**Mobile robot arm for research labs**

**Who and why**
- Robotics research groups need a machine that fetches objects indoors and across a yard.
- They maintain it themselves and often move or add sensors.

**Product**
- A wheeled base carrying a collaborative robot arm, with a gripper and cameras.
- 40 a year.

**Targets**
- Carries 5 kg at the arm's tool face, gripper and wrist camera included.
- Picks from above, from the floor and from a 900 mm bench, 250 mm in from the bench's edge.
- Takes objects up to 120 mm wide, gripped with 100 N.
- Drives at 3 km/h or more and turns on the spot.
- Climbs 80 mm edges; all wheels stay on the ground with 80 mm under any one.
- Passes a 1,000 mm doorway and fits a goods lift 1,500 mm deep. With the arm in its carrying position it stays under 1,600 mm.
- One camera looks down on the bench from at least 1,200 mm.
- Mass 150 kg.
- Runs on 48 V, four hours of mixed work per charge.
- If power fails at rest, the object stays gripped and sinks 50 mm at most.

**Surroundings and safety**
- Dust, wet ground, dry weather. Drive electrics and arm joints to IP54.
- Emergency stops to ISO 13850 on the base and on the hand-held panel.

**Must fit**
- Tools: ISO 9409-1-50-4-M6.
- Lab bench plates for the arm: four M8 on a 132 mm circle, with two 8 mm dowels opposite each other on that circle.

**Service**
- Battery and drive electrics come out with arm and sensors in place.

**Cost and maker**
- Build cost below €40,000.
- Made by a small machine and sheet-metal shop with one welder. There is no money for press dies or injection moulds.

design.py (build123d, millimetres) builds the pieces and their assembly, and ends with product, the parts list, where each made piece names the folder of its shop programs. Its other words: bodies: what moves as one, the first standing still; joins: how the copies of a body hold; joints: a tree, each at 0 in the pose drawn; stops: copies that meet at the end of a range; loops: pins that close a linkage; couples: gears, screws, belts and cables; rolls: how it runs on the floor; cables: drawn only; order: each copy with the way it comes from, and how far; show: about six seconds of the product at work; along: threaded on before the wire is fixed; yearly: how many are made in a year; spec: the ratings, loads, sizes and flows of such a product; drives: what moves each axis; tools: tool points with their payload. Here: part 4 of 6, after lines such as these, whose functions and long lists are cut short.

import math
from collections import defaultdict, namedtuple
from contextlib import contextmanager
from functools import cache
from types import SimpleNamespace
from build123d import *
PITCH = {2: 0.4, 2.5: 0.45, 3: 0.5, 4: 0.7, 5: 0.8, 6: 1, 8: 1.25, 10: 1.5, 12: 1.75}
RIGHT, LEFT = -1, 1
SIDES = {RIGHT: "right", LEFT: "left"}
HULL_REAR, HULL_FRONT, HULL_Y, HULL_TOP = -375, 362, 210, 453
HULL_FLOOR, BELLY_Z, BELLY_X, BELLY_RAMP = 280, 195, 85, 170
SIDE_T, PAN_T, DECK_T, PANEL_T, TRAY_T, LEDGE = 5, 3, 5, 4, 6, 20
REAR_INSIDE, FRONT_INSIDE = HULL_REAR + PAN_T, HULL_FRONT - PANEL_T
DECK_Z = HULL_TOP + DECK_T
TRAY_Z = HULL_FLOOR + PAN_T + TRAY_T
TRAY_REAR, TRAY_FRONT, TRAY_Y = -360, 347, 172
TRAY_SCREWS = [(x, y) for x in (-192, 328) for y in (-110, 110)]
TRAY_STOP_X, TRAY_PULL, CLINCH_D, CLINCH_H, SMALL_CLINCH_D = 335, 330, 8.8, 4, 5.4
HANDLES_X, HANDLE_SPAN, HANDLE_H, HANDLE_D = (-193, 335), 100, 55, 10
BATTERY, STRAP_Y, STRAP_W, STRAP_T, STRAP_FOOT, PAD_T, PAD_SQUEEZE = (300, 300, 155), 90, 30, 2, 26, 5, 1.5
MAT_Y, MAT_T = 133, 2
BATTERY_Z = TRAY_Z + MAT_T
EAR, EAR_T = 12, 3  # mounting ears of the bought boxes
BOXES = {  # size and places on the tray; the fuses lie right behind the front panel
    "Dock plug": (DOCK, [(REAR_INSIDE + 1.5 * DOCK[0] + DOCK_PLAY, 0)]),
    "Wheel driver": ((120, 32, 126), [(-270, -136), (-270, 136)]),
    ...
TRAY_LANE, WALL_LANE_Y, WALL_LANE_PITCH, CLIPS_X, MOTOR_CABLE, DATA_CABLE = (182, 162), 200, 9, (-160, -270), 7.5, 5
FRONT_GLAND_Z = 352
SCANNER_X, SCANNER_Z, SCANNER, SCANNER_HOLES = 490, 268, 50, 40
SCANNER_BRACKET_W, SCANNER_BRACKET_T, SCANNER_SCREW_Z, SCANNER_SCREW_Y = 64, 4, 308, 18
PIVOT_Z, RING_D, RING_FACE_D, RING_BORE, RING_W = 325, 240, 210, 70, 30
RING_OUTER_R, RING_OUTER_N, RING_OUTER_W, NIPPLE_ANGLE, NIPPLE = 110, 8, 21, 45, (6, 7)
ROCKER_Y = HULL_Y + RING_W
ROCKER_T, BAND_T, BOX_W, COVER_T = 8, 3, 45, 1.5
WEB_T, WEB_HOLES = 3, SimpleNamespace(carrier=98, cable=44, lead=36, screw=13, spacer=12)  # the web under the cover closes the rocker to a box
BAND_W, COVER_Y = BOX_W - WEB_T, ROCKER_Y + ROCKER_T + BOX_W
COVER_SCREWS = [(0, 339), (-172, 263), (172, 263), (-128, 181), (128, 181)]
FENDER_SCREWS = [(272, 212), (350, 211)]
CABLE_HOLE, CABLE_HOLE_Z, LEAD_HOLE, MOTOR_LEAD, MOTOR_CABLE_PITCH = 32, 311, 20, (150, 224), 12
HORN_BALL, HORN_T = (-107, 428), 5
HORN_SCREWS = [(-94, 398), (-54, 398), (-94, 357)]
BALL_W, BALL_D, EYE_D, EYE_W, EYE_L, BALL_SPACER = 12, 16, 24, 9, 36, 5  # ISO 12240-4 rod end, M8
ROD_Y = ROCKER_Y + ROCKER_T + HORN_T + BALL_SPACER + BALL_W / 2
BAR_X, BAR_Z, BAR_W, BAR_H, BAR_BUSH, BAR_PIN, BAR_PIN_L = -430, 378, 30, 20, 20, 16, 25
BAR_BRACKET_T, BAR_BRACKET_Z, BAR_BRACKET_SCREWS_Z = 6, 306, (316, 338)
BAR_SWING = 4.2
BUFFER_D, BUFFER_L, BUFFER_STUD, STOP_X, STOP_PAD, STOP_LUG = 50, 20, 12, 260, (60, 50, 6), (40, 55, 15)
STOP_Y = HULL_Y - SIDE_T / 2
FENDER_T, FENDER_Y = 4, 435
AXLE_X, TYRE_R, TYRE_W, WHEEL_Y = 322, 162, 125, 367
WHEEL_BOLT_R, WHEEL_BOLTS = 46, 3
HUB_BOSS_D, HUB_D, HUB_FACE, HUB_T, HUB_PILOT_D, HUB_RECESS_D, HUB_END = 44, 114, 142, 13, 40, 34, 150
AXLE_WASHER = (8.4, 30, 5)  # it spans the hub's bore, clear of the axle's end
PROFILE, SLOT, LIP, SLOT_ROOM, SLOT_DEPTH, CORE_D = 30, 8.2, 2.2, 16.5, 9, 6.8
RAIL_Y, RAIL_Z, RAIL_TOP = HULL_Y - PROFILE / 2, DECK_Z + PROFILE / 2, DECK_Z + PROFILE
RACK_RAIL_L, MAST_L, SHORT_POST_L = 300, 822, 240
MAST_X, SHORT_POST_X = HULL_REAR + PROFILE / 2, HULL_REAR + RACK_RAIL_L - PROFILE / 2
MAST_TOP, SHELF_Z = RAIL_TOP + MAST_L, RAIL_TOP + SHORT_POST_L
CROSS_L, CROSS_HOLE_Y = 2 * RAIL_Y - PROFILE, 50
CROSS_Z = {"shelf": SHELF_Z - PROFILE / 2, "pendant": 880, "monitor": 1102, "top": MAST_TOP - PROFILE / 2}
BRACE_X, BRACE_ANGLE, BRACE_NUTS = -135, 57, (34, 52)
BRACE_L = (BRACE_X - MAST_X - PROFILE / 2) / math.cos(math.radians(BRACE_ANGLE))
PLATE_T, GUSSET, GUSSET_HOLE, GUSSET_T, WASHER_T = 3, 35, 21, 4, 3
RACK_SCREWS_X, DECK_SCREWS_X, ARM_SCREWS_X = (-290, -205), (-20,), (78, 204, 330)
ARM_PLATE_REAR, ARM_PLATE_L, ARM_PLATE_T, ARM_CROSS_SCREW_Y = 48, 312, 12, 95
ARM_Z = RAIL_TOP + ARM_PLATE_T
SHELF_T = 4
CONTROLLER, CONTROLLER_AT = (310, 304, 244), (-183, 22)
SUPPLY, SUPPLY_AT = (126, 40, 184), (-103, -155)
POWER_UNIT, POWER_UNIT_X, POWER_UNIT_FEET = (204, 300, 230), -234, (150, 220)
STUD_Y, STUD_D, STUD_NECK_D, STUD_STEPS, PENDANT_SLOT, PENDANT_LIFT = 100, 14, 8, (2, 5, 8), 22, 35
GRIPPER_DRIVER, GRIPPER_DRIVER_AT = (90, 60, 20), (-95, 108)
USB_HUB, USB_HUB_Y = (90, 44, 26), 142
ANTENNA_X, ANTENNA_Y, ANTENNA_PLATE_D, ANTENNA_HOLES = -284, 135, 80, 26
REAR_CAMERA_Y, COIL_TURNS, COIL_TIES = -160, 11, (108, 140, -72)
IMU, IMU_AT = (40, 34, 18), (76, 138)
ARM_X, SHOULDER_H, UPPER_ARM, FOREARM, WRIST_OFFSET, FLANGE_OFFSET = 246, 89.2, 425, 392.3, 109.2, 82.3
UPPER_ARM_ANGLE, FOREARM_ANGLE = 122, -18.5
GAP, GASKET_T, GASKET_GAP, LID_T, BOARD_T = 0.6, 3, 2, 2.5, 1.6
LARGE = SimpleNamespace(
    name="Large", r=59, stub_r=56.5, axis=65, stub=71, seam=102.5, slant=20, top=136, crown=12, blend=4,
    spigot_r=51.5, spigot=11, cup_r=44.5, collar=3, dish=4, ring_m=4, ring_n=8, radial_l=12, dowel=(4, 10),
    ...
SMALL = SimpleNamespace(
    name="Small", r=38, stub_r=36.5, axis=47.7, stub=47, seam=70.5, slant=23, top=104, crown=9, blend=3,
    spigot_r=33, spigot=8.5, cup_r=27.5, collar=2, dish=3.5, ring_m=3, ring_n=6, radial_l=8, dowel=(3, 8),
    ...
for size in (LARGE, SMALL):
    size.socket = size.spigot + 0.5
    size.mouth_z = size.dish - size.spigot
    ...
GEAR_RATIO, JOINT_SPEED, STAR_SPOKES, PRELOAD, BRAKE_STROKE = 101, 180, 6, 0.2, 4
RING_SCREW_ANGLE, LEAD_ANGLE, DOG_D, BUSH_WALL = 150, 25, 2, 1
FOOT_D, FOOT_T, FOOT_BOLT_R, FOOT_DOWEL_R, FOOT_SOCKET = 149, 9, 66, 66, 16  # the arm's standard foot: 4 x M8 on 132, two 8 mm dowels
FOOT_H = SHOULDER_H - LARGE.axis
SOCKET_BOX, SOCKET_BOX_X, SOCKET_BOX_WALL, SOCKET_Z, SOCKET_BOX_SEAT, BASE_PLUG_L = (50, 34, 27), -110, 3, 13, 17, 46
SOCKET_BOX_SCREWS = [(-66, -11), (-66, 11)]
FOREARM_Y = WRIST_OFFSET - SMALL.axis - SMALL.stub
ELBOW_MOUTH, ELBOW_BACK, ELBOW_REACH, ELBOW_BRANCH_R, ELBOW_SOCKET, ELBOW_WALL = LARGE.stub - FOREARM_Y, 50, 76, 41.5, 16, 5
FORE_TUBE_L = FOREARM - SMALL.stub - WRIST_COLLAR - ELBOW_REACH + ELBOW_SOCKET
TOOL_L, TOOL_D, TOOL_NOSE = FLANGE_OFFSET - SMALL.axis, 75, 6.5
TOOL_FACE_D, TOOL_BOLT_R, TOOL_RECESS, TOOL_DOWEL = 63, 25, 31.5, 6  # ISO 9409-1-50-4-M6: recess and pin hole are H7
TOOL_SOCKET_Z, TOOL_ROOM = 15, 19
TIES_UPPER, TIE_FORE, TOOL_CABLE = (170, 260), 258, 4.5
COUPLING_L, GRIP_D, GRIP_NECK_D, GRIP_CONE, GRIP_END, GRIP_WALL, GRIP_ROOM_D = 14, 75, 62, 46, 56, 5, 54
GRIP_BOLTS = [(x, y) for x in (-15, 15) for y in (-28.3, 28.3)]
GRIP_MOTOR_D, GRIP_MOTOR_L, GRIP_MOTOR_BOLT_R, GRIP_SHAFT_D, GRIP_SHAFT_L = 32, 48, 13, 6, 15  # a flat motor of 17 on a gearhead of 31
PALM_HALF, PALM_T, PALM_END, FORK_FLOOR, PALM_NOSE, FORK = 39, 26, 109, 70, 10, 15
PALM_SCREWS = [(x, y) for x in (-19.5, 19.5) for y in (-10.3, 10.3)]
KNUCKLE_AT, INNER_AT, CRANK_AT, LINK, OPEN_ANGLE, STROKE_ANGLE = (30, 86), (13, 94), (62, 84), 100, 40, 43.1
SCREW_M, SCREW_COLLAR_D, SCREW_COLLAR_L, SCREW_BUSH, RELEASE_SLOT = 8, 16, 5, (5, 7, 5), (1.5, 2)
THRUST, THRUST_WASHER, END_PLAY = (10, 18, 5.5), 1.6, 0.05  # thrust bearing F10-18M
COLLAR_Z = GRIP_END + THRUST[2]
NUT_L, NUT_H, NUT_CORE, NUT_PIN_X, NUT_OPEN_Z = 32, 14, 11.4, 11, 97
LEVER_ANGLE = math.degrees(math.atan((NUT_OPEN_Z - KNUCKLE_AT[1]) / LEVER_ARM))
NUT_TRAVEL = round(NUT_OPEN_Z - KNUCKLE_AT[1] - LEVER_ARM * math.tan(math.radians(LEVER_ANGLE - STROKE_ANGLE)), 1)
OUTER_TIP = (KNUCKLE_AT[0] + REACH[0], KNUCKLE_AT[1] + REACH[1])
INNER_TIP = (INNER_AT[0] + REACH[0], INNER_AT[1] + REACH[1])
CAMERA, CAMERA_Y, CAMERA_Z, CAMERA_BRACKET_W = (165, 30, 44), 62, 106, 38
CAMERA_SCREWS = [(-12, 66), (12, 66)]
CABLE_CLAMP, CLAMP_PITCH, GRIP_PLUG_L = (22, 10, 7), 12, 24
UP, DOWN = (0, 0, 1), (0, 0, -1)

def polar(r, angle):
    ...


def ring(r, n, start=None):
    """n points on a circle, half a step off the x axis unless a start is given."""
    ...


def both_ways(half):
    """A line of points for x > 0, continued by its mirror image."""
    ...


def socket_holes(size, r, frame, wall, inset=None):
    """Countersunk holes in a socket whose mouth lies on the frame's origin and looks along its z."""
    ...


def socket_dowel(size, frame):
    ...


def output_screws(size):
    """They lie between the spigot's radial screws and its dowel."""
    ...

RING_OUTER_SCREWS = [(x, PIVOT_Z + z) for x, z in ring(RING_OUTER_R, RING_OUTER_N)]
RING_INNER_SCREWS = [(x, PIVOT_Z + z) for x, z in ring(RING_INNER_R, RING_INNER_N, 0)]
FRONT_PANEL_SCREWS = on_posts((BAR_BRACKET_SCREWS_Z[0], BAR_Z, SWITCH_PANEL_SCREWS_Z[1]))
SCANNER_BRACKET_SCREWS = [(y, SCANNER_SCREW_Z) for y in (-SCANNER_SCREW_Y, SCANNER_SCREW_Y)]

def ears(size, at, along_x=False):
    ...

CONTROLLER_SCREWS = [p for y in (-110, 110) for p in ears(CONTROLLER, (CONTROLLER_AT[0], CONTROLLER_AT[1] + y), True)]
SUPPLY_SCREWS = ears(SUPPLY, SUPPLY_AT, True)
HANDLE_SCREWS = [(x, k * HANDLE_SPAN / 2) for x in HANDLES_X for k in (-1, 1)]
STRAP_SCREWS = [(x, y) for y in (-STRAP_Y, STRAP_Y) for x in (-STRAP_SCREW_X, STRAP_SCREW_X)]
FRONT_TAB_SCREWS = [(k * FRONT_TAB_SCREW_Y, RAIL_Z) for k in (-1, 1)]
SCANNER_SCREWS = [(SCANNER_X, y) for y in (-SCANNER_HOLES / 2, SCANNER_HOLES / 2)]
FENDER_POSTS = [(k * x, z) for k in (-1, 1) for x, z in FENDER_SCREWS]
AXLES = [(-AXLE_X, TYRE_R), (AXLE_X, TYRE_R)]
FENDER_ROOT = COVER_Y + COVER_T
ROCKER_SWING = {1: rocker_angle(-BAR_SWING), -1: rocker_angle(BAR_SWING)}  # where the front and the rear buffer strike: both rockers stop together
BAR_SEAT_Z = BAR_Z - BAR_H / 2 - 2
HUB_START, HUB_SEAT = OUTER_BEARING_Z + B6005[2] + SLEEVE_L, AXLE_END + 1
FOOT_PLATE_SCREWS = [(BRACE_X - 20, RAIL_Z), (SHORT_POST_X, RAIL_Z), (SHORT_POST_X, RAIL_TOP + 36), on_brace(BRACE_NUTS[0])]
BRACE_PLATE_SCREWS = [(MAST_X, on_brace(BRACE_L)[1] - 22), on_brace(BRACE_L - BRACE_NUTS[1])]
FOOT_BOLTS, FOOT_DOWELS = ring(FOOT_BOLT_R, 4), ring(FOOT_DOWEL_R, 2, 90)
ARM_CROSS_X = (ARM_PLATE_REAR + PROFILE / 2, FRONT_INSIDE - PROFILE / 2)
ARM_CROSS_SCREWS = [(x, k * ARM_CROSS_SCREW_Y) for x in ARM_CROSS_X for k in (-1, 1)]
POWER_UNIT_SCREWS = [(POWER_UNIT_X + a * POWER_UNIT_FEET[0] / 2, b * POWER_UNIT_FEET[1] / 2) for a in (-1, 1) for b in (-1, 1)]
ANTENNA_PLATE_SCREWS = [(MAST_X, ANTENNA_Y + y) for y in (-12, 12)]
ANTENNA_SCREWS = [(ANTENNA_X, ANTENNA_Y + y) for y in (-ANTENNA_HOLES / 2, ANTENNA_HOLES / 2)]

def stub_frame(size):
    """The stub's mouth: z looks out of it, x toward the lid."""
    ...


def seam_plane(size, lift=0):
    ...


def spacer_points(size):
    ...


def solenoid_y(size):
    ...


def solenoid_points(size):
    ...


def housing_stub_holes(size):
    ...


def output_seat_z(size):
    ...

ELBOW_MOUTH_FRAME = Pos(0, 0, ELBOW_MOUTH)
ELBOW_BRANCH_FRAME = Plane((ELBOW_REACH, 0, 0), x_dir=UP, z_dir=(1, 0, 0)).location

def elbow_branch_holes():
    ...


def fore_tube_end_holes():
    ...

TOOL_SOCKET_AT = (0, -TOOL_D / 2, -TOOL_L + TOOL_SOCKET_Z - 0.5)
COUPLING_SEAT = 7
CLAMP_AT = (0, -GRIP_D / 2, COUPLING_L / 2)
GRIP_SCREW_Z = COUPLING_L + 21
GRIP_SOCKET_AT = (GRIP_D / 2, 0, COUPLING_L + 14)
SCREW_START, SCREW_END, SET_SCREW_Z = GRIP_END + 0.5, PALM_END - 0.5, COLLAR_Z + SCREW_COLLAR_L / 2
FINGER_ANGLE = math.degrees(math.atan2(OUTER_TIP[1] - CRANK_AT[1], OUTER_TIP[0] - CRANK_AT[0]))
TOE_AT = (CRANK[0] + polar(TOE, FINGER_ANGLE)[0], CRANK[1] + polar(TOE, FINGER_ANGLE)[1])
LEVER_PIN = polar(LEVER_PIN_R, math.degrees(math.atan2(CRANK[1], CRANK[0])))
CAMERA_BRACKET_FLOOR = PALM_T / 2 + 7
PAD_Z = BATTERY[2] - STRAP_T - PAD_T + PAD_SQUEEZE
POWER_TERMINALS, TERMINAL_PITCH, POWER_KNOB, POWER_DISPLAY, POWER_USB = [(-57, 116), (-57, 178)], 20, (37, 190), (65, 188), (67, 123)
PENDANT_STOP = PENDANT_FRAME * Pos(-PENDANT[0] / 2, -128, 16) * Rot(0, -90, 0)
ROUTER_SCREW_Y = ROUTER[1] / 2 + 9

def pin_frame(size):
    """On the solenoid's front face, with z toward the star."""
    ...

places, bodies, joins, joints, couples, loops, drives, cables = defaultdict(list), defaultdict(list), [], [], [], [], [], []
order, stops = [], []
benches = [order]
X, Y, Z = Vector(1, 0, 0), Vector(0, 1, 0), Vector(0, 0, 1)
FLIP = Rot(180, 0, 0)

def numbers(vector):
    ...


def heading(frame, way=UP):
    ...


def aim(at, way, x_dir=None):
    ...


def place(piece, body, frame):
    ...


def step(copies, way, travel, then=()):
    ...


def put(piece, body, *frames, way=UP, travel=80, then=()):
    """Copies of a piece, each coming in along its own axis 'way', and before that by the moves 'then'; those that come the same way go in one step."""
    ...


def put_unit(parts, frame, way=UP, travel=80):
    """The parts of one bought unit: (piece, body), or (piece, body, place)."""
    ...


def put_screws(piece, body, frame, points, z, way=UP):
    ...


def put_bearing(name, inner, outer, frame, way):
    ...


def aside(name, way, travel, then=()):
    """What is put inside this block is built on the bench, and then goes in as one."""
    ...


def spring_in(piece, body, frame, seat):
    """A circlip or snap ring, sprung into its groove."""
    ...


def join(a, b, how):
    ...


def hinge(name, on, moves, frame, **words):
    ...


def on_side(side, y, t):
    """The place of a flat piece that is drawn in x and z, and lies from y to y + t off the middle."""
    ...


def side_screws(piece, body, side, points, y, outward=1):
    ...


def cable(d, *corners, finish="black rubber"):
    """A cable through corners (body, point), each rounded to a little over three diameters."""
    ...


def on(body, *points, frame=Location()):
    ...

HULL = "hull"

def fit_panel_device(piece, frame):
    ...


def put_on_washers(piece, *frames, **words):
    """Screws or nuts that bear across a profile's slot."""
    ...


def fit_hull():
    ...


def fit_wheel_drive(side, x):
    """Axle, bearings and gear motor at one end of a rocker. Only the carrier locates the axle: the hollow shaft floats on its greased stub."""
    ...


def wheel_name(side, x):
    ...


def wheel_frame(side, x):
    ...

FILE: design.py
def fit_rocker(side):
    rocker, pivot = f"{SIDES[side]} rocker", aim((0, side * HULL_Y, PIVOT_Z), Y * side, X)
    hinge(rocker, HULL, rocker, aim(pivot.position, Y), range=sorted(ROCKER_SWING.values()))
    count = list(SIDES).index(side)
    join(put("Sealing grommet", HULL, aim((0, side * HULL_Y, CABLE_HOLE_Z), Y * side, X)), f"Hull side-{count + 1}", "press")
    put_unit([("Slewing ring outer", HULL, pivot * Rot(0, 0, -2 * NIPPLE_ANGLE * count)), ("Slewing ring inner", rocker)], pivot)
    side_screws("Cap screw M6x25", HULL, side, RING_OUTER_SCREWS, HULL_Y - SIDE_T, -1)
    face = ROCKER_Y + ROCKER_T
    with aside(rocker, Y * side, 200):
        plate = put("Rocker plate", rocker, on_side(side, ROCKER_Y, ROCKER_T))
        bands = [put(piece, rocker, Pos(0, side * (face + BAND_W / 2), 0), way=Y * side) for piece in ("Top band", "Under band")]
        web = put("Rocker web", rocker, on_side(side, face + BAND_W, WEB_T), way=(0, 0, -side))
        for band in bands:
            join(band, plate, "weld")  # unbroken TIG fillets, inside the channel
            join(web, band, "weld")  # unbroken TIG corner seams; the box drains at both tips
        seats = [Pos(0, 0, PIVOT_Z) * Rot(0, -angle, 0) * Pos(end * STOP_X, side * STOP_Y, HULL_FLOOR - STOP_PAD[2] - BUFFER_L - PIVOT_Z)
                for end, angle in ROCKER_SWING.items()]
        for lug in put("Stop lug", rocker, *[seat * Rot(0, 0, 90 + 90 * side) * Pos(0, STOP_Y - ROCKER_Y, 0) for seat in seats], way=Y, travel=30):
            join(lug, plate, "weld")  # TIG fillets all round
        for k, (buffer, angle) in enumerate(zip(put("Buffer", rocker, *seats, travel=30), ROCKER_SWING.values()), 2 * count + 1):
            stops.append({"joint": rocker, "at": angle, "between": [buffer, f"Stop pad-{k}"]})
        for grommet in (side_screws("Large grommet", rocker, side, [(0, CABLE_HOLE_Z)], face),
        *side_screws("Small grommet", rocker, side, both_ways([MOTOR_LEAD]), face)):
            join(grommet, plate, "press")
        put("Horn", rocker, on_side(side, face, HORN_T), way=(0, 0, -side))
        side_screws("Button screw M6x12", rocker, side, HORN_SCREWS, face + HORN_T)
        side_screws("Cover spacer", rocker, side, COVER_SCREWS + FENDER_POSTS, face)
        for x, _ in AXLES:
            fit_wheel_drive(side, x)
    side_screws("Cap screw M6x16", rocker, side, RING_INNER_SCREWS, face)
    put("Rocker cover", rocker, on_side(side, COVER_Y, COVER_T), way=(0, 0, -side), travel=120)
    side_screws("Button screw M5x12", rocker, side, COVER_SCREWS, FENDER_ROOT)
    for x, _ in AXLES:
        hand = "Right" if side * x < 0 else "Left"
        put(f"{hand} fender", rocker, Pos(0, side * FENDER_ROOT, 0) * Rot(0, 0, 0 if x > 0 else 180), way=Y * (side if x > 0 else -side), travel=120)
        side_screws("Button screw M5x12", rocker, side, [(math.copysign(a, x), z) for a, z in FENDER_SCREWS], FENDER_ROOT + FENDER_T)
        wheel, frame = wheel_name(side, x), wheel_frame(side, x)
        hub = put("Hub", wheel, frame)
        put("Axle washer", wheel, frame * Pos(0, 0, HUB_SEAT))
        put("Cap screw M8x20", wheel, frame * Pos(0, 0, HUB_SEAT + AXLE_WASHER[2]))
        middle = frame * Pos(0, 0, WHEEL_Y - ROCKER_Y)
        put_unit([("Rim", wheel), ("Tyre", wheel, aim(middle.position, -Y, X))], middle, travel=160)
        put_screws("Wheel bolt", wheel, frame, ring(WHEEL_BOLT_R, WHEEL_BOLTS, 0), HUB_FACE + 3)
        join(put("Hub cap", wheel, frame * Pos(0, 0, HUB_END)), hub, "press")


def fit_differential():
    bar, seat = "differential bar", Pos(BAR_X, 0, BAR_SEAT_Z)
    hinge("differential", HULL, bar, seat, range=[-BAR_SWING, BAR_SWING])
    with aside(bar, -X, 80):
        join(put("Differential bar", bar, Pos(BAR_X, 0, BAR_Z - BAR_H / 2)), put("Bar bush", bar, seat, way=DOWN), "press")
    put("Bar pin", HULL, seat)
    put("Nut M12", HULL, seat * Pos(0, 0, -BAR_BRACKET_T) * FLIP, travel=30)
    for side in SIDES:
        rocker, rod = f"{SIDES[side]} rocker", f"{SIDES[side]} rod"
        ends = [Vector(x, side * ROD_Y, z) for x, z in (HORN_BALL, (BAR_X, BAR_Z))]
        for body, end in zip((rocker, bar), ends):
            put("Ball spacer", body, aim(end - Y * side * (BALL_W / 2 + BALL_SPACER), Y * side), travel=30)
        along = (ends[1] - ends[0]).normalized()
        with aside(rod, Y * side, 60):
            put("Tie rod", rod, aim((ends[0] + ends[1]) / 2, along))
            for body, end, inward in zip((rocker, bar), ends, (along, -along)):
                put("Thin nut M8", rod, aim(end + inward * EYE_L, inward), way=DOWN, travel=30)
                put_unit([("Rod end eye", rod), ("Rod end ball", body)], aim(end, Y * side, inward), -X, 30)
        for body, end in zip((rocker, bar), ends):
            put("Cap screw M8x35", body, aim(end + Y * side * BALL_W / 2, Y * side))
        put("Lock nut M8", rocker, aim(ends[0] - Y * side * (ROD_Y - ROCKER_Y - ROCKER_T), -Y * side), travel=16)
        joints.append({"name": rod, "type": "ball", "on": rocker, "moves": rod, "at": numbers(ends[0]), "axis": numbers(along), "range": [-12, 12]})
        loops.append({"between": [rod, bar], "type": "ball", "at": numbers(ends[1]), "axis": numbers(along)})


def fit_electrics():
    """The tray is loaded on the bench and slides in between its guides from the front, so that rack and arm stay on for service.
    Its last 10 mm plug it into the dock; only the scanner's lead is plugged in by hand, at the computer behind the front panel."""
    with aside("tray", X, HULL_FRONT - TRAY_REAR + 20):
        tray = put("Tray", HULL, Pos(0, 0, TRAY_Z - TRAY_T))
        put("Handle", HULL, *[Pos(x, 0, TRAY_Z) for x in HANDLES_X])
        put_screws("Sunk screw M5x12", HULL, Location(), HANDLE_SCREWS, TRAY_Z - TRAY_T + 0.2, DOWN)
        for piece, (size, spots) in BOXES.items():
            put(piece, HULL, *[Pos(x, y, TRAY_Z) for x, y in spots], travel=120)
            put_screws("Button screw M4x8", HULL, Location(), [p for at in spots for p in ears(size, at)], TRAY_Z + EAR_T)
        for mat in put("Battery mat", HULL, *[Pos(0, y, TRAY_Z) for y in (-MAT_Y, MAT_Y)]):
            join(mat, tray, "glue")
        put("Battery", HULL, Pos(0, 0, BATTERY_Z), travel=220)
        for name, y in (("right battery strap", -STRAP_Y), ("left battery strap", STRAP_Y)):
            with aside(name, Z, 220):
                strap = put("Battery strap", HULL, Pos(0, y, TRAY_Z))
                join(put("Strap pad", HULL, Pos(0, y, BATTERY_Z + PAD_Z), way=DOWN, travel=180), strap, "glue")
        put_screws("Button screw M5x8", HULL, Location(), STRAP_SCREWS, TRAY_Z + STRAP_T)
    put("Stop screw", HULL, Pos(TRAY_STOP_X, 0, HULL_FLOOR - CLINCH_H) * FLIP, travel=30)  # taken out by hand to draw the tray right out
    put_screws("Button screw M6x10", HULL, Location(), TRAY_SCREWS, HULL_FLOOR, DOWN)
    with aside("front panel", X, 60):
        panel = put("Front panel", HULL, Plane.YZ.offset(FRONT_INSIDE).location)
        join(put("Front seal", HULL, Pos(FRONT_INSIDE, 0, (HULL_FLOOR + DECK_Z) / 2), way=-X, travel=40), panel, "glue")
        fit_panel_device("Scanner gland", aim((HULL_FRONT, 0, FRONT_GLAND_Z), X))
        put("Scanner bracket", HULL, Location(), way=X)
        put("Button screw M6x16", HULL, *[aim((HULL_FRONT + SCANNER_BRACKET_T, y, z), X) for y, z in SCANNER_BRACKET_SCREWS], travel=30)
        put("Lock nut M6", HULL, *[aim((FRONT_INSIDE, y, z), -X) for y, z in SCANNER_BRACKET_SCREWS], travel=30)
        put("Laser scanner", HULL, Pos(SCANNER_X, 0, SCANNER_Z))
        put_screws("Button screw M4x10", HULL, Location(), SCANNER_SCREWS, SCANNER_Z - SCANNER_BRACKET_T, DOWN)
    put("Button screw M6x16", HULL, *[aim((HULL_FRONT, y, z), X) for y, z in FRONT_PANEL_SCREWS], travel=30)
    put("Button screw M6x12", HULL, *[aim((HULL_FRONT, y, z), X) for y, z in FRONT_TAB_SCREWS], travel=30)


def fit_deck():
    with aside("deck", Z, 80):
        join(put("Deck", HULL, Pos(0, 0, HULL_TOP)), put("Deck seal", HULL, Pos(0, 0, HULL_TOP), way=DOWN, travel=20), "glue")
    put_screws("Button screw M6x16", HULL, Location(), [(x, y) for x in DECK_SCREWS_X for y in (-RAIL_Y, RAIL_Y)], DECK_Z)
    case = Pos(*CONTROLLER_AT, DECK_Z)
    put_unit([("Arm controller", HULL), ("Controller plug", HULL, Pos(*ARM_PLUG))], case)
    put_screws("Button screw M5x8", HULL, Location(), CONTROLLER_SCREWS, DECK_Z + EAR_T)
    put("Arm supply", HULL, Pos(*SUPPLY_AT, DECK_Z), travel=260)
    put_screws("Button screw M5x8", HULL, Location(), SUPPLY_SCREWS, DECK_Z + EAR_T)


ARM_PLUG = (CONTROLLER_AT[0] + CONTROLLER[0] / 2, -88, 618)


def slot_nuts(points, face, along, travel):
    """Slot nuts that slide in from the profile's end."""
    put("Slot nut", HULL, *[aim(p, face, along) for p in points], way=X, travel=travel)


def cap_rail(rail, side, rear, long):
    for x, way in ((rear, -X), (rear + long, X)):
        join(put("End cap", HULL, aim((x, side * RAIL_Y, RAIL_Z), way, Z), travel=15), rail, "press")


def fit_side_frame(side):
    out, y = Y * side, side * RAIL_Y
    outside = lambda points: [(x, side * HULL_Y, z) for x, z in points]
    corner = Vector(MAST_X + PROFILE / 2, y, RAIL_TOP)
    with aside(f"{SIDES[side]} frame", out, 60):
        rail = put("Rack rail", HULL, aim((HULL_REAR, y, RAIL_Z), X, Z))
        slot_nuts([corner + X * GUSSET_HOLE], Z, X, RACK_RAIL_L)
        slot_nuts(outside(FOOT_PLATE_SCREWS[:2]), out, X, RACK_RAIL_L)
        cap_rail(rail, side, HULL_REAR, RACK_RAIL_L)
        with aside(f"{SIDES[side]} mast post", Z, 40):
            post = put("Mast post", HULL, aim((MAST_X, y, RAIL_TOP), Z, out))
            slot_nuts([corner + Z * GUSSET_HOLE], X, -Z, 60)
            slot_nuts(outside(BRACE_PLATE_SCREWS[:1]), out, -Z, 340)
            join(put("End cap", HULL, aim((MAST_X, y, MAST_TOP), Z, out), travel=15), post, "press")  # over the sawn top end
        with aside(f"{SIDES[side]} short post", Z, 40):
            put("Short post", HULL, aim((SHORT_POST_X, y, RAIL_TOP), Z, out))
            slot_nuts(outside(FOOT_PLATE_SCREWS[2:3]), out, -Z, 70)
        put_screws("Button screw M8x35", HULL, Location(), [(MAST_X, y), (SHORT_POST_X, y)], DECK_Z + SLOT_DEPTH + 0.5, DOWN)
        put("Gusset", HULL, Pos(*corner), way=(0, side, 0))
        put("Button screw M6x12", HULL, aim(corner + X * GUSSET_HOLE + Z * GUSSET_T, Z), aim(corner + Z * GUSSET_HOLE + X * GUSSET_T, X), travel=14)
    side_screws("Button screw M8x35", HULL, side, [(MAST_X, z) for z in CROSS_Z.values()], HULL_Y - SLOT_DEPTH - 0.5)


def fit_brace(side):
    """After the rack is bolted down, as the brace stands over the rail's screws."""
    out, slope = Y * side, Vector(polar(1, 180 - BRACE_ANGLE)[0], 0, polar(1, 180 - BRACE_ANGLE)[1])
    with aside(f"{SIDES[side]} brace", out, 50):
        put("Brace", HULL, aim((BRACE_X, side * RAIL_Y, RAIL_TOP), slope, Y.cross(slope)))
        slot_nuts([(x, side * HULL_Y, z) for x, z in FOOT_PLATE_SCREWS[3:] + BRACE_PLATE_SCREWS[1:]], out, slope, BRACE_L + 30)
    for piece in ("Foot plate", "Brace plate"):
        put(piece, HULL, on_side(side, HULL_Y, PLATE_T), way=(0, 0, -side))
    side_screws("Button screw M6x10", HULL, side, FOOT_PLATE_SCREWS + BRACE_PLATE_SCREWS[:1], HULL_Y + PLATE_T)
    side_screws("Coil peg" if side == RIGHT else "Button screw M6x10", HULL, side, BRACE_PLATE_SCREWS[1:], HULL_Y + PLATE_T)


def fit_rack():
    front, back, holes = MAST_X + PROFILE / 2, HULL_REAR, (-CROSS_HOLE_Y, CROSS_HOLE_Y)
    device_nuts = [(front, y, CROSS_Z["monitor"]) for y in (-ROUTER_SCREW_Y, ROUTER_SCREW_Y, *(y for _, y in ears(USB_HUB, (0, USB_HUB_Y))))]
    under_top, rear_camera = MAST_TOP - PROFILE, (back, REAR_CAMERA_Y, CROSS_Z["top"])
    with aside("rack", Z, 280):
        for name, z in CROSS_Z.items():
            put("Cross bar", HULL, aim((MAST_X, -CROSS_L / 2, z), Y, Z if name in ("shelf", "top") else X), way=Y, travel=40)
        slot_nuts(device_nuts, X, Y, CROSS_L)
        slot_nuts([(x, y, under_top) for x, y in ANTENNA_PLATE_SCREWS], -Z, Y, 100)
        slot_nuts([rear_camera], -X, -Y, 50)
        slot_nuts([(back, k * STUD_Y, CROSS_Z["pendant"]) for k in (-1, 1)], -X, Y, CROSS_L)
        for side in SIDES:
            fit_side_frame(side)
    for side in SIDES:
        put_on_washers("Button screw M6x50", *[Pos(x, side * RAIL_Y, RAIL_TOP) for x in RACK_SCREWS_X])
        fit_brace(side)
    with aside("shelf", X, 340):
        put("Shelf", HULL, Pos(0, 0, SHELF_Z))
        unit = Pos(POWER_UNIT_X, 0, SHELF_Z + SHELF_T)
        put_unit([*((piece, HULL) for piece in ("Power unit", "Power unit arch", "Power unit grip")),
                *(("Power unit terminals", HULL, unit * Pos(x, 0, z)) for x, z in POWER_TERMINALS)], unit)
        put_screws("Button screw M6x12", HULL, Location(), POWER_UNIT_SCREWS, SHELF_Z, DOWN)
    put_screws("Button screw M8x20", HULL, Location(), [(SHORT_POST_X, y) for y in (-RAIL_Y, RAIL_Y)], SHELF_Z + SHELF_T)
    put_on_washers("Button screw M6x45", *[aim((MAST_X, y, SHELF_Z - PROFILE), DOWN) for y in holes])
    put("Lock nut M6", HULL, *[Pos(MAST_X, y, SHELF_Z + SHELF_T) for y in holes], travel=30)
    put("Gripper driver", HULL, GRIPPER_DRIVER_PLACE)
    put_screws("Button screw M4x8", HULL, GRIPPER_DRIVER_PLACE, ears(GRIPPER_DRIVER, (0, 0)), EAR_T)
    fit_pendant()
    put("Monitor", HULL, Pos(back, 0, CROSS_Z["monitor"]), way=-X)
    put_on_washers("Button screw M6x40", *[aim((front, y, CROSS_Z["monitor"]), X) for y in holes])
    put("Router", HULL, Pos(front, 0, CROSS_Z["monitor"]), way=X)
    put("USB hub", HULL, USB_HUB_PLACE)
    put("Button screw M6x10", HULL, *[aim(Vector(p) + X * EAR_T, X) for p in device_nuts])
    put("Mast camera", HULL, Pos(MAST_X, 0, MAST_TOP))
    put_on_washers("Button screw M6x40", *[aim((MAST_X, y, under_top), DOWN) for y in holes], travel=70)
    join(put("Hood", HULL, Pos(MAST_X, 0, MAST_TOP), travel=120), "Mast camera-1", "rests")  # taken off for work
    with aside("antenna", X, 60):
        put("Antenna plate", HULL, Pos(0, 0, under_top - PLATE_T))
        put("Antenna", HULL, Pos(ANTENNA_X, ANTENNA_Y, under_top))
        put_screws("Button screw M4x8", HULL, Location(), ANTENNA_SCREWS, under_top - PLATE_T, DOWN)
    put_screws("Button screw M6x10", HULL, Location(), ANTENNA_PLATE_SCREWS, under_top - PLATE_T, DOWN)
    put("Rear camera", HULL, aim(rear_camera, -X))


def fit_pendant():
    """It hangs on two studs, and lifts off without a tool."""
    hook = Pos(HULL_REAR, 0, CROSS_Z["pendant"])
    studs = put("Hanging stud", HULL, *[hook * aim((0, k * STUD_Y, 0), -X) for k in (-1, 1)])
    pendant, _ = step([place("Pendant", HULL, hook), place("Pendant stop button", HULL, hook * PENDANT_STOP)], Z, PENDANT_LIFT, then=[-X * 100])
    for stud in studs:
        join(pendant, stud, "rests")


GRIPPER_DRIVER_PLACE = aim((POWER_UNIT_X + POWER_UNIT[0] / 2, GRIPPER_DRIVER_AT[0], SHELF_Z + SHELF_T + GRIPPER_DRIVER_AT[1]), X, Z)
USB_HUB_PLACE = aim((MAST_X + PROFILE / 2, USB_HUB_Y, CROSS_Z["monitor"]), X, Z)


# The arm's six modules: size, place, the body that holds the housing, the body on the output, and the output's own x.
UPPER_WAY, FORE_WAY = (Vector(polar(1, angle)[0], 0, polar(1, angle)[1]) for angle in (UPPER_ARM_ANGLE, FOREARM_ANGLE))
SHOULDER = Vector(ARM_X, 0, ARM_Z + SHOULDER_H)
ELBOW = SHOULDER + UPPER_WAY * UPPER_ARM
WRIST = ELBOW + FORE_WAY * FOREARM
HAND = WRIST - Y * WRIST_OFFSET - Z * (SMALL.axis + SMALL.stub)
Module = namedtuple("Module", "name size frame case output clock posed")
MODULES = [
    Module("base", LARGE, aim(SHOULDER - Z * LARGE.axis, Z, -Y), "shoulder link", HULL, X, 0),
    Module("shoulder", LARGE, aim(SHOULDER - Y * LARGE.stub, -Y, UPPER_WAY), "upper arm", "shoulder link", Z, UPPER_ARM_ANGLE),
    Module("elbow", LARGE, aim(ELBOW - Y * LARGE.stub, -Y, -UPPER_WAY), "upper arm", "forearm", FORE_WAY, FOREARM_ANGLE - UPPER_ARM_ANGLE),
    Module("wrist 1", SMALL, aim(WRIST - Y * (FOREARM_Y + SMALL.axis), Y, -FORE_WAY), "forearm", "first wrist link", Z, FOREARM_ANGLE),
    Module("wrist 2", SMALL, aim(HAND + Z * SMALL.stub, Z, Y), "first wrist link", "second wrist link", -X, 0),
    Module("wrist 3", SMALL, aim(HAND + X * SMALL.axis, -X, Z), "second wrist link", "hand", Y, 0),
]
TOOL = aim(HAND + X * FLANGE_OFFSET, X, Y)
FOOT = Pos(ARM_X, 0, ARM_Z)
ELBOW_PLACE = aim(ELBOW - Y * FOREARM_Y, -Y, FORE_WAY)
UPPER_TUBE = aim((SHOULDER + ELBOW) / 2 - Y * (LARGE.stub + LARGE.axis), UPPER_WAY, -Y)
FORE_TUBE = ELBOW_PLACE * ELBOW_BRANCH_FRAME * Pos(0, 0, -ELBOW_SOCKET)

def fit_module(module, way):
    name, s, frame, case, output, clock, posed = module
    rotor, piece, at = f"{name} rotor", lambda word: f"{s.name} {word}", lambda z: frame * Pos(0, 0, z)
    out_frame, bearing = aim(frame.position, heading(frame), clock), "6805" if s is LARGE else "6803"
    with aside(f"{name} joint", way, 40):
        housing = put(piece("housing"), case, frame)
        stator = put(piece("stator"), case, frame, way=DOWN)
        put(piece("bearing spring"), case, at(s.back_z + s.bearing[2] - PRELOAD), way=DOWN, travel=110)
        with aside(rotor, -heading(frame), 110):
            shaft = put(piece("rotor shaft"), rotor, frame)
            magnets = put(piece("magnet rotor"), rotor, at(s.stack[0]), way=DOWN)
            back = put_bearing(bearing, rotor, case, at(s.back_z), UP)
            with aside(f"{name} front plate", -heading(frame), 60):  # pressed on by the inner ring, through the seal's bore
                plate = put(piece("front plate"), case, frame)
                front = put_bearing(bearing, rotor, case, at(s.front_z), UP)
                spring_in(piece("snap ring"), case, at(s.snap_z), plate)
            seal = put(piece("shaft seal"), case, at(s.hub_z), way=DOWN)
        gear = put_unit([(piece("wave generator"), rotor), (piece("flexspline"), case), (piece("circular spline"), output, out_frame)], frame, DOWN)
        tube_seal = put(piece("tube seal"), rotor, at(s.cam_z), way=DOWN)
        # The screws are tightened while the rotor turns slowly, so that the gear centres on its wave generator.
        put_screws(f"Cap screw M{s.ring_m}x{s.gear_l}", case, frame, ring(s.gear_bolt_r, s.ring_n), s.gear_z, DOWN)
        with aside(f"{name} output", -heading(frame), s.top):
            flange = put(piece("output flange"), output, out_frame)
            join(flange, put(piece("cable tube"), output, frame), "glue")
            join(put(piece("tube grommet"), output, out_frame * Pos(0, 0, s.mouth_z) * FLIP), flange, "press")  # slit: it comes out while the leads are threaded
        put_screws(f"Cap screw M{s.ring_m}x{s.out_l}", output, out_frame, output_screws(s), output_seat_z(s), DOWN)
        put(piece("friction washer"), rotor, at(s.clutch_z))
        star = put(piece("brake star"), f"{name} brake star", at(s.star_z))
        lining = put(piece("friction washer"), rotor, at(s.star_z + s.star_t))
        put(piece("wave spring"), rotor, at(s.spring_z - PRELOAD / 2))
        put(piece("friction washer"), rotor, at(s.spring_z + s.spring_h))
        spring_in(piece("circlip"), rotor, at(s.clip_z), shaft)
        disc = put(piece("code disc"), rotor, at(s.disc_z))
        seat = frame * Pos(0, solenoid_y(s), s.web[1])
        solenoid = put_unit([(piece("brake solenoid"), case), (piece("brake pin"), f"{name} brake pin", seat * pin_frame(s))], seat)
        put_screws(f"Cap screw M{s.solenoid_m}x6", case, frame, solenoid_points(s), s.web[1] + 1.5)
        put_screws(piece("board spacer"), case, frame, spacer_points(s), s.web[1])
        board = put(piece("driver board"), case, at(s.board_z))
        bush = put(piece("tube bush"), case, at(s.board_z))
        put_screws(piece("lid spacer"), case, frame, spacer_points(s), s.board_z + BOARD_T)
        put(piece("encoder ring"), output, at(s.magnet_z), travel=40)
        head = (*polar(s.journal / 2 + 4.1, RING_SCREW_ANGLE), s.magnet[1] / 2)
        put("Dog screw M3x5", output, at(s.magnet_z) * aim(head, (*polar(1, RING_SCREW_ANGLE), 0)), travel=12)
    for pair in ((stator, housing), (magnets, shaft), (disc, shaft)):
        join(*pair, "glue")
    for pair in ((front[0], shaft), (back[0], shaft), (front[1], plate), (bush, board), (seal, plate), (gear[0], shaft), (tube_seal, gear[0])):
        join(*pair, "press")
    case_moves = name in ("base", "shoulder")
    parent, child = (output, case) if case_moves else (case, output)
    hinge(name, parent, child, frame, range=[-360 - posed, 360 - posed])
    hinge(rotor, case, rotor, frame)
    # Bronze on stainless, dry (0.3), on both faces under 270 N (small: 45 N): the star slips at 2.2 N m (0.25), three times what the loaded arm turns back.
    # The spring is squeezed 3 mm (2.7), so the stack's scatter leaves 1.9 to 2.5 N m (0.21 to 0.29), and 0.1 mm of wear costs 3 % (4 %).
    hinge(f"{name} brake clutch", rotor, f"{name} brake star", at(s.star_z), holds_by=[lining, star])
    hinge(f"{name} brake", case, f"{name} brake pin", seat * pin_frame(s), type="slide", range=[0, BRAKE_STROKE], holds_by=solenoid)
    couples.append({"follows": rotor, "drive": name, "ratio": -GEAR_RATIO if case_moves else GEAR_RATIO, "between": [gear[0], gear[1 if case_moves else 2]],
            "unit": True})
    # Rated is the reducer's rating at 2000 rpm; it bears 140 N m (small: 14) on average. The motor would give 106 N m (18), and the driver limits the peak.
    drives.append({"joint": name, "by": [stator, magnets], "rated": s.torque[0], "peak": s.torque[1], "speed": JOINT_SPEED, "brake": True})
    return housing


def fit_lid(module):
    """Last, when the leads from both neighbours, the motor and the brake are plugged in on top of the board."""
    _, s, frame, case, *_ = module
    put(f"{s.name} lid gasket", case, frame * seam_plane(s, (GASKET_GAP - GASKET_T) / 2).location)
    put(f"{s.name} lid", case, frame)
    put_screws(f"Cap screw M{s.small_m}x{s.lid_l}", case, frame, spacer_points(s), s.post_z + s.lid_floor)


def screw_socket(size, body, socket, frame, holes, length=None):
    """The dowel that clocks a spigot in its socket, then the ring of screws."""
    *screws, dowel = holes
    d, long = size.dowel
    join(put(f"Dowel {d}x{long}", body, frame * aim(Vector(dowel.at) + Vector(dowel.along) * (long + 0.1), -Vector(dowel.along)), travel=16), socket, "press")
    put(f"Sunk screw M{size.ring_m}x{length or size.radial_l}", body, *[frame * aim(Vector(h.at) + Vector(h.along) * 0.1, -Vector(h.along)) for h in screws],
            travel=16)


def close_joint(size, body, socket, mouth):
    """Dowel and screws in a socket, and the flat ring that is stretched over them."""
    screw_socket(size, body, socket, mouth, socket_holes(size, size.stub_r, Location(), 0) + socket_dowel(size, Location()))
    benches[-1].append({"put": [place(f"{size.name} flat ring", body, mouth)], "in_place": "wound"})


BASE_SOCKET = FOOT * aim((SOCKET_BOX_X, 0, SOCKET_Z), X, Z)


def fit_arm():
    for side in SIDES:
        cap_rail(put("Arm rail", HULL, aim((ARM_PLATE_REAR, side * RAIL_Y, RAIL_Z), X, Z), way=X), side, ARM_PLATE_REAR, ARM_PLATE_L)
    with aside("arm plate", Z, 60):
        for x in ARM_CROSS_X:
            put("Cross bar", HULL, aim((x, -CROSS_L / 2, RAIL_Z), Y, Z), way=X, travel=40)
        slot_nuts([(x, y, RAIL_TOP) for x, y in ARM_CROSS_SCREWS], Z, Y, CROSS_L)
        slot_nuts([(FRONT_INSIDE, y, z) for y, z in FRONT_TAB_SCREWS], X, Y, CROSS_L)
        plate = put("Arm plate", HULL, Pos(0, 0, RAIL_TOP))
        put_screws("Cap screw M6x20", HULL, Location(), ARM_CROSS_SCREWS, ARM_Z)
    put_screws("Cap screw M6x60", HULL, Location(), [(x, y) for x in ARM_SCREWS_X for y in (-RAIL_Y, RAIL_Y)], ARM_Z)
    put("Inertial unit", HULL, Pos(*IMU_AT, ARM_Z))
    put_screws("Button screw M4x10", HULL, Location(), ears(IMU, IMU_AT), ARM_Z + EAR_T)
    for dowel in put_screws("Dowel 8x16", HULL, FOOT, FOOT_DOWELS, -9):
        join(dowel, plate, "press")
    with aside("foot", Z, 60):  # the socket comes with its lead and plugs, which is laid into the foot's groove
        foot = put("Foot", HULL, FOOT)
        with aside("socket box", Z, 40):
            put("Socket box", HULL, FOOT)
            put_unit([("Base socket", HULL), ("Base plug", HULL)], BASE_SOCKET, DOWN, 30)
            put("Socket nut", HULL, BASE_SOCKET * Pos(0, 0, SOCKET_BOX_WALL), travel=8, then=[-Z * 40])
        put_screws("Cap screw M4x16", HULL, FOOT, SOCKET_BOX_SCREWS, SOCKET_BOX_SEAT)
    put_screws("Cap screw M8x20", HULL, FOOT, FOOT_BOLTS, FOOT_T)
    base, shoulder, elbow, *wrists = MODULES
    mouth = lambda module: module.frame * stub_frame(module.size)
    with aside("base and shoulder", Z, 40):  # joined on the bench, where a driver reaches the lowest screws
        base_housing, shoulder_housing = fit_module(base, Z), fit_module(shoulder, -Y)
        close_joint(LARGE, base.case, base_housing, mouth(base))
    close_joint(LARGE, HULL, foot, FOOT * Pos(0, 0, FOOT_H))
    put("Upper arm tube", "upper arm", UPPER_TUBE, travel=40)
    screw_socket(LARGE, "upper arm", shoulder_housing, shoulder.frame, housing_stub_holes(LARGE))
    screw_socket(LARGE, "upper arm", fit_module(elbow, UPPER_WAY), elbow.frame, housing_stub_holes(LARGE))
    bowl = put("Elbow", "forearm", ELBOW_PLACE, way=DOWN, travel=40)
    close_joint(LARGE, "forearm", bowl, ELBOW_PLACE * ELBOW_MOUTH_FRAME)
    tube = put("Forearm tube", "forearm", FORE_TUBE, travel=40)
    screw_socket(LARGE, "forearm", bowl, ELBOW_PLACE, elbow_branch_holes(), 8)
    put("Wrist collar", "forearm", FORE_TUBE * Pos(0, 0, FORE_TUBE_L), travel=40)
    screw_socket(SMALL, "forearm", tube, FORE_TUBE, fore_tube_end_holes())
    for module in wrists:
        housing = fit_module(module, -heading(mouth(module)))
        if module is wrists[0]:
            screw_socket(SMALL, module.case, housing, module.frame, housing_stub_holes(SMALL))
        else:
            close_joint(SMALL, module.case, housing, mouth(module))
    with aside("tool flange", X, 40):
        flange = put("Tool flange", "hand", TOOL)
        put("Tool socket", "hand", TOOL * aim(TOOL_SOCKET_AT, -Y), travel=20)  # screwed in first, and wired to the converter in the open flange
        join(put("Tool converter", "hand", TOOL * Pos(0, 0, TOOL_ROOM - TOOL_L) * FLIP, travel=40), flange, "glue")
    close_joint(SMALL, "hand", flange, TOOL * Pos(0, 0, -TOOL_L) * FLIP)
    for module in MODULES:
        fit_lid(module)
    put("Dowel 6x12", "hand", TOOL * Pos(0, TOOL_BOLT_R, -6))  # m6 in H7; the coupling's blind hole shuts it in
    for body, frame, tube, piece in TIES:
        benches[-1].append({"put": [tie := place(piece, body, frame)], "in_place": "tied"})
        join(tie, tube, "tie")


TIES = [*(("upper arm", aim(SHOULDER + UPPER_WAY * at - Y * (LARGE.stub + LARGE.axis), UPPER_WAY, Y), "Upper arm tube-1", "Long cable tie")
        for at in TIES_UPPER),
        ("forearm", aim(ELBOW - Y * FOREARM_Y + FORE_WAY * TIE_FORE, FORE_WAY, Y.cross(FORE_WAY)), "Forearm tube-1", "Short cable tie")]
SCREW_TURN = 360 * NUT_TRAVEL / PITCH[SCREW_M]
GRIP_TORQUE = 0.8  # N m: 0.06 x 16 x 0.84


def fit_finger(side, palm):
    name = SIDES[side]
    knuckle, link, tip = f"{name} knuckle", f"{name} inner link", f"{name} fingertip"
    flat = TOOL * Rot(0, 0, 0 if side == LEFT else 180) * Plane.XZ.location
    pin = lambda at, z, body, length=26: put(f"Dowel 5x{length}", body, flat * Pos(*at, z), way=UP if z > -length / 2 - 1 else DOWN, travel=40)
    finger_at = flat * Pos(*CRANK_AT) * Rot(0, 0, FINGER_ANGLE)
    along_fork = heading(flat, (*polar(1, -LEVER_ANGLE), 0))
    with aside(knuckle, along_fork, 6, then=[heading(flat, X) * 60]):
        crank = put("Knuckle", knuckle, flat * Pos(*KNUCKLE_AT))
        lever = put("Knuckle lever", knuckle, flat * Pos(*KNUCKLE_AT), way=-X, travel=40)
        dowel = pin(tuple(Vector(KNUCKLE_AT) + Vector(LEVER_PIN))[:2], -7, knuckle, 14)
        join(dowel, crank, "press")
        join(dowel, lever, "press")
        finger = put("Outer finger", knuckle, finger_at, way=X, travel=40)
        for at in (CRANK_AT, Vector(KNUCKLE_AT) + Vector(TOE_AT)):
            join(pin(tuple(at)[:2], -PALM_T / 2, knuckle), finger, "press")
    join(pin(KNUCKLE_AT, -PALM_T / 2, "hand"), palm, "press")
    put("Inner link", link, flat * Pos(*INNER_AT) * Rot(0, 0, 90 - OPEN_ANGLE), way=(math.cos(math.radians(OPEN_ANGLE)), math.sin(math.radians(OPEN_ANGLE)), 0),
            travel=50)
    for z in (FORK / 2 + 0.1, -FORK / 2 - 10.1):
        join(pin(INNER_AT, z, "hand", 10), palm, "press")
    blade = put("Fingertip", tip, flat * Pos(*INNER_TIP), way=Y, travel=40)
    join(pin(OUTER_TIP, -PALM_T / 2, knuckle), finger, "press")
    join(pin(INNER_TIP, -17.5, tip, 35), blade, "press")
    join(put("Finger sleeve", tip, flat * Pos(*INNER_TIP), way=Y), blade, "glue")
    hinge(knuckle, "hand", knuckle, flat * Pos(*KNUCKLE_AT), range=[0, STROKE_ANGLE])
    hinge(link, "hand", link, flat * Pos(*INNER_AT), range=[0, STROKE_ANGLE])
    hinge(tip, knuckle, tip, flat * Pos(*OUTER_TIP), range=[-STROKE_ANGLE, 0])
    loops.append({"between": [link, tip], "at": numbers((flat * Pos(*INNER_TIP)).position), "axis": numbers(heading(flat))})
    loops.append({"between": [knuckle, "drive nut"], "type": "slot", "at": numbers((flat * Pos(NUT_PIN_X, NUT_OPEN_Z)).position), "axis": numbers(heading(flat)),
            "along": numbers(along_fork)})


def fit_thrust_bearing(face, way):
    """On a face of the screw's collar, whose z looks away from the collar."""
    put_unit([("Thrust bearing cage", "lead screw"), ("Thrust bearing washer", "hand", face * Pos(0, 0, THRUST[2] - THRUST_WASHER))], face, way, 60)


GRIP_SOCKET, CLAMP_PLACE = TOOL * aim(GRIP_SOCKET_AT, X, -Y), TOOL * aim(CLAMP_AT, -Y, X)


def fit_gripper():
    put("Coupling", "hand", TOOL, travel=40)
    put_screws("Cap screw M6x16", "hand", TOOL, ring(TOOL_BOLT_R, 4), COUPLING_SEAT)
    floor = GRIP_END - GRIP_WALL
    with aside("gripper", X, 40):
        put("Gripper body", "hand", TOOL)
        put("Gripper socket", "hand", GRIP_SOCKET, travel=20)  # screwed in before the motor is wired to it
        motor = put_unit([("Gripper motor", "hand"), ("Gripper motor shaft", "lead screw")], TOOL * Pos(0, 0, floor), DOWN)
        put_screws("Sunk screw M3x10", "hand", TOOL, ring(GRIP_MOTOR_BOLT_R, 4, 0), GRIP_END - 0.14)
        fit_thrust_bearing(TOOL * Pos(0, 0, COLLAR_Z) * FLIP, DOWN)
        screw = put("Lead screw", "lead screw", TOOL)
        put("Set screw M3x4", "lead screw", TOOL * aim((0, GRIP_SHAFT_D / 2 - 0.5 + 4, SET_SCREW_Z), Y), travel=15)
        fit_thrust_bearing(TOOL * Pos(0, 0, COLLAR_Z + SCREW_COLLAR_L), UP)
        with aside("palm", X, 70):  # the screw is turned into the nut as the palm goes on
            palm = put("Palm", "hand", TOOL)
            bush = put("Screw bush", "hand", TOOL * Pos(0, 0, PALM_END - SCREW_BUSH[2]), travel=20)
            with aside("drive nut", Y, 70):
                nut = put("Drive nut", "drive nut", TOOL * aim((0, 0, NUT_OPEN_Z), X, Z))
                for pin in put("Hardened dowel 5x14", "drive nut", *[TOOL * aim((k * NUT_PIN_X, -7, NUT_OPEN_Z), Y) for k in (-1, 1)], travel=30):
                    join(pin, nut, "press")
        put_screws("Cap screw M3x10", "hand", TOOL, PALM_SCREWS, floor, DOWN)
    put_screws("Cap screw M4x30", "hand", TOOL, GRIP_BOLTS, GRIP_SCREW_Z)
    join(bush, palm, "press")
    hinge("grip", "hand", "lead screw", TOOL * Pos(0, 0, GRIP_END), range=[0, SCREW_TURN])
    hinge("drive nut", "hand", "drive nut", TOOL * Pos(0, 0, NUT_OPEN_Z), type="slide", range=[-NUT_TRAVEL, 0])
    couples.append({"follows": "drive nut", "drive": "grip", "ratio": -PITCH[SCREW_M] / 360, "between": [nut, screw]})
    stops.extend({"joint": "drive nut", "at": at, "between": [nut, palm]} for at in (-NUT_TRAVEL, 0))
    drives.append({"joint": "grip", "by": motor, "rated": GRIP_TORQUE, "peak": 1.1, "speed": 2400})
    for side in SIDES:
        fit_finger(side, palm)
    with aside("wrist camera", Z, 60):
        put("Camera bracket", "hand", TOOL)
        put("Wrist camera", "hand", TOOL * Pos(0, CAMERA_Y, CAMERA_Z), way=Y)
        put("Button screw M6x12", "hand", TOOL * aim((0, CAMERA_Y - 6, CAMERA_Z), -Y), travel=30)
    put("Cap screw M4x12", "hand", *[TOOL * aim((x, CAMERA_BRACKET_FLOOR, z), Y) for x, z in CAMERA_SCREWS])
    put("Gripper plug", "hand", GRIP_SOCKET, travel=20)
    put("Cable clamp", "hand", CLAMP_PLACE, travel=20)
    put("Cap screw M4x16", "hand", CLAMP_PLACE * Pos(0, 0, CABLE_CLAMP[2]), travel=30)


fit_hull()
for hand in SIDES:
    fit_rocker(hand)
fit_differential()
fit_deck()
fit_rack()
fit_arm()
fit_gripper()
fit_electrics()

# ---------------------------------------------------------------- cables
# Rails
#   48 V, 80 A   battery (own management and terminal fuse; 160 A for 10 s) > 80 A main fuse > dock > isolator > dock > the fuse block's bus, on 16 mm2;
#                everything at its peak asks 113 A for some seconds. A drawn tray leaves the bus dead, and the dock's live contact is touch-proof
#   48 V, 48 A   bus > two contactors in series > a 50 A fuse for each dual wheel driver, on 10 mm2; each motor takes 10 A, and 24 A at its peak
#   48 V, 20 A   charge socket > dock > 20 A fuse > battery, on 2.5 mm2
#   48 V, 12 A   bus > 20 A fuse > dock > arm supply, on 4 mm2 > arm controller > base socket > the six joint boards in a chain; 12 A is the controller's peak
#                to the elbow: 1.5 mm2 (20 A) on XT30 plugs (15 A), which pass the 15 mm tubes; large motors: 13 A on MR30 plugs (15 A)
#                to the wrists, 8.1 A at most: 0.75 mm2 (12 A) on VH plugs (10 A); small motors: 2.7 A on XH plugs (3 A); their crimped contacts pass
#                the 7 mm tube or the web, and are clicked into the keyed housings and tested on the module's bench. Brakes: PH; bus pair: 1.25 mm plugs
#   24 V, 10 A   bus > 10 A fuse > DC converter, on 1.5 mm2; its three 4 A outlets feed the computer (and through it the scanner),
#                the safety relay with the contactors' coils and the wheel brakes, and through that relay the gripper driver (2.5 A)
#   12 V, 8 A    power unit > router, monitor and USB hub, each on its own lead; the hub feeds the cameras and the router the antenna;
#                the unit feeds no drive, and is charged while the robot is parked
#   24 V, 0.6 A  wrist 3 board > tool converter > tool socket; its signal pins are left free
# Loads
#   wheel motors, their encoders and brakes: one hybrid cable each from a wheel driver, through the dock, the slewing ring and the rocker
#   joint motors, brake solenoids and both encoders: their joint's board, on the two-wire bus; the encoders' heads sit on the board
#   gripper motor with its Hall sensors, and wrist camera: two cables outside the arm from the gripper driver, clamped under the coupling, each with its plug
#   computer > dock > data gland: HDMI to the monitor, USB 3 to the hub (mast camera, rear camera, gripper driver with the wrist camera), and the network
#   to the router, which the arm controller shares; inertial unit: the arm controller's USB port; wheel drivers: the computer's CAN bus
#   stop buttons on hull and pendant: two channels to the safety relay. Its eight contacts drop each contactor, both torque-off inputs of the wheel drivers,
#   the wheel brakes' own 24 V, both stop inputs of the arm controller, and the gripper's 24 V. The contactors' mirror contacts lie in its feedback loop,
#   so a welded one blocks the reset, which is a second contact of the power button
def box_top(piece, dx=0, dy=0, copy=0):
    size, spots = BOXES[piece]
    return Vector(spots[copy][0] + dx, spots[copy][1] + dy, TRAY_Z + size[2])


def arch(d, a, b, z, **words):
    """From one box's top to another's, at a height."""
    cable(d, *on(HULL, a, (a.X, a.Y, z), (b.X, b.Y, z), b), **words)


def above(point, z):
    return Vector(point.X, point.Y, z)


def past_battery(d, side, z, start, *after, before=(), **words):
    """From a box's top in the front bay, at its own height along the battery's side, to the points 'after' in the rear bay."""
    (x, y), level = TRAY_LANE, lambda points: [(*p, z) if len(tuple(p)) == 2 else p for p in points]
    cable(d, *on(HULL, start, above(start, z), *level(before or [(x, side * y)]), *level(after)), **words)


def wire_tray():
    terminal = lambda y: Vector(BATTERY[0] / 2 + 8, y, BATTERY_Z + 110)
    dock, fuses, relay, converter, computer = (lambda dx=0, dy=0, piece=piece: box_top(piece, dx, dy)
            for piece in ("Dock plug", "Fuse block", "Safety relay", "DC converter", "Computer"))
    contactor = lambda copy, dx, dy: box_top("Contactor", dx, dy, copy)
    (lane_x, lane_y), red = TRAY_LANE, {"finish": "red rubber"}
    (long, wide, _), ((driver_x, _), (_, driver_y)) = BOXES["Wheel driver"]
    inward = lambda side, y: [(-lane_x, side * lane_y), (-lane_x, y)]
    down_to = lambda point: [(point.X, point.Y), point]
    into_driver = lambda side: [(-160, side * lane_y), (-192, side * driver_y), (driver_x + long / 2, side * driver_y)]
    for y, end, words in ((-25, fuses(10, 48), red), (25, fuses(26, 48), {})):
        cable(8, *on(HULL, terminal(y), terminal(y) + X * 30, above(end, terminal(y).Z), end), **words)
    arch(8, fuses(-26, -26), contactor(0, -8, 14), 384, **red)
    arch(8, contactor(0, -19, 6), contactor(1, -19, -10), 384, **red)
    arch(8, contactor(1, -4, -16), fuses(-26, 19), 384, **red)
    # to and from the isolator, the arm's supply, and the charge lead
    for d, z, dx, dy, dock_y, words in ((8, 429, 26, -6, -24, red), (8, 419, 26, -20, -36, red), (10, 440, 26, 10, -10, {}), (8, 409, 26, -34, -48, {})):
        past_battery(d, RIGHT, z, fuses(dx, dy), *inward(RIGHT, -85), *down_to(dock(0, dock_y)), **words)
    past_battery(7, RIGHT, 400, fuses(12, -44), *inward(RIGHT, -100), *down_to(converter(10, -18)))
    for copy, z in ((0, 374), (1, 379)):  # coil and mirror contact
        past_battery(4, RIGHT, z, contactor(copy, 16, -4), *inward(RIGHT, -70), (-222, -30), (-222, 0), before=[(228, -lane_y)])
    for z, dx, words in ((360, -14, red), (368, -2, {})):
        past_battery(7, RIGHT, z, fuses(dx, -48), *into_driver(RIGHT), before=[(225, -lane_y)], **words)
        past_battery(7, LEFT, z, fuses(dx, 46), *into_driver(LEFT), before=[(172, 30), (172, lane_y)], **words)
    past_battery(5, LEFT, 392, computer(-50, 44), *inward(LEFT, -10), *down_to(converter(22, 14)))
    past_battery(4, LEFT, 399, computer(-36, 44), *into_driver(LEFT))
    for k, d in enumerate((4, DATA_CABLE, DATA_CABLE, DATA_CABLE)):  # power button, network, HDMI and USB
        past_battery(d, LEFT, 410 + 7 * k, computer(-22 + 14 * k, 44), *inward(LEFT, 85), *down_to(dock(0, 58 - 9 * k)))
    inner = driver_y - wide / 2
    cable(4, *on(HULL, (-286, -inner, 402), (-286, inner, 402)))
    cable(5, *on(HULL, converter(-20, 10), above(converter(-20, 10), 350), (converter(-20).X, 0, 350)))
    cable(8, *on(HULL, above(relay(-35, -30), 377), above(dock(0, 15), 377), dock(0, 15)))  # both stop circuits, and the gripper's 24 V
    for side in SIDES:
        start = relay(-25, side * 30)  # torque-off and the brakes' 24 V
        cable(5, *on(HULL, start, above(start, 402), (start.X, side * inner, 402)))
        for dx in (-10, 10):
            cable(MOTOR_CABLE, *on(HULL, dock(dx, side * 70), above(dock(dx, side * 70), 380), (dock(dx).X, side * inner, 380)))
    scanner, port = Vector(SCANNER_X - SCANNER / 2, 0, SCANNER_Z + 10), computer(55, 20)  # its slack lets the front panel come 150 mm off
    cable(5, *on(HULL, scanner, scanner - X * 52, (HULL_FRONT + 51, 0, FRONT_GLAND_Z), (326, 0, FRONT_GLAND_Z), (326, 0, 435), (326, 150, 435),
            (port.X, 150, 385), above(port, 385), port))
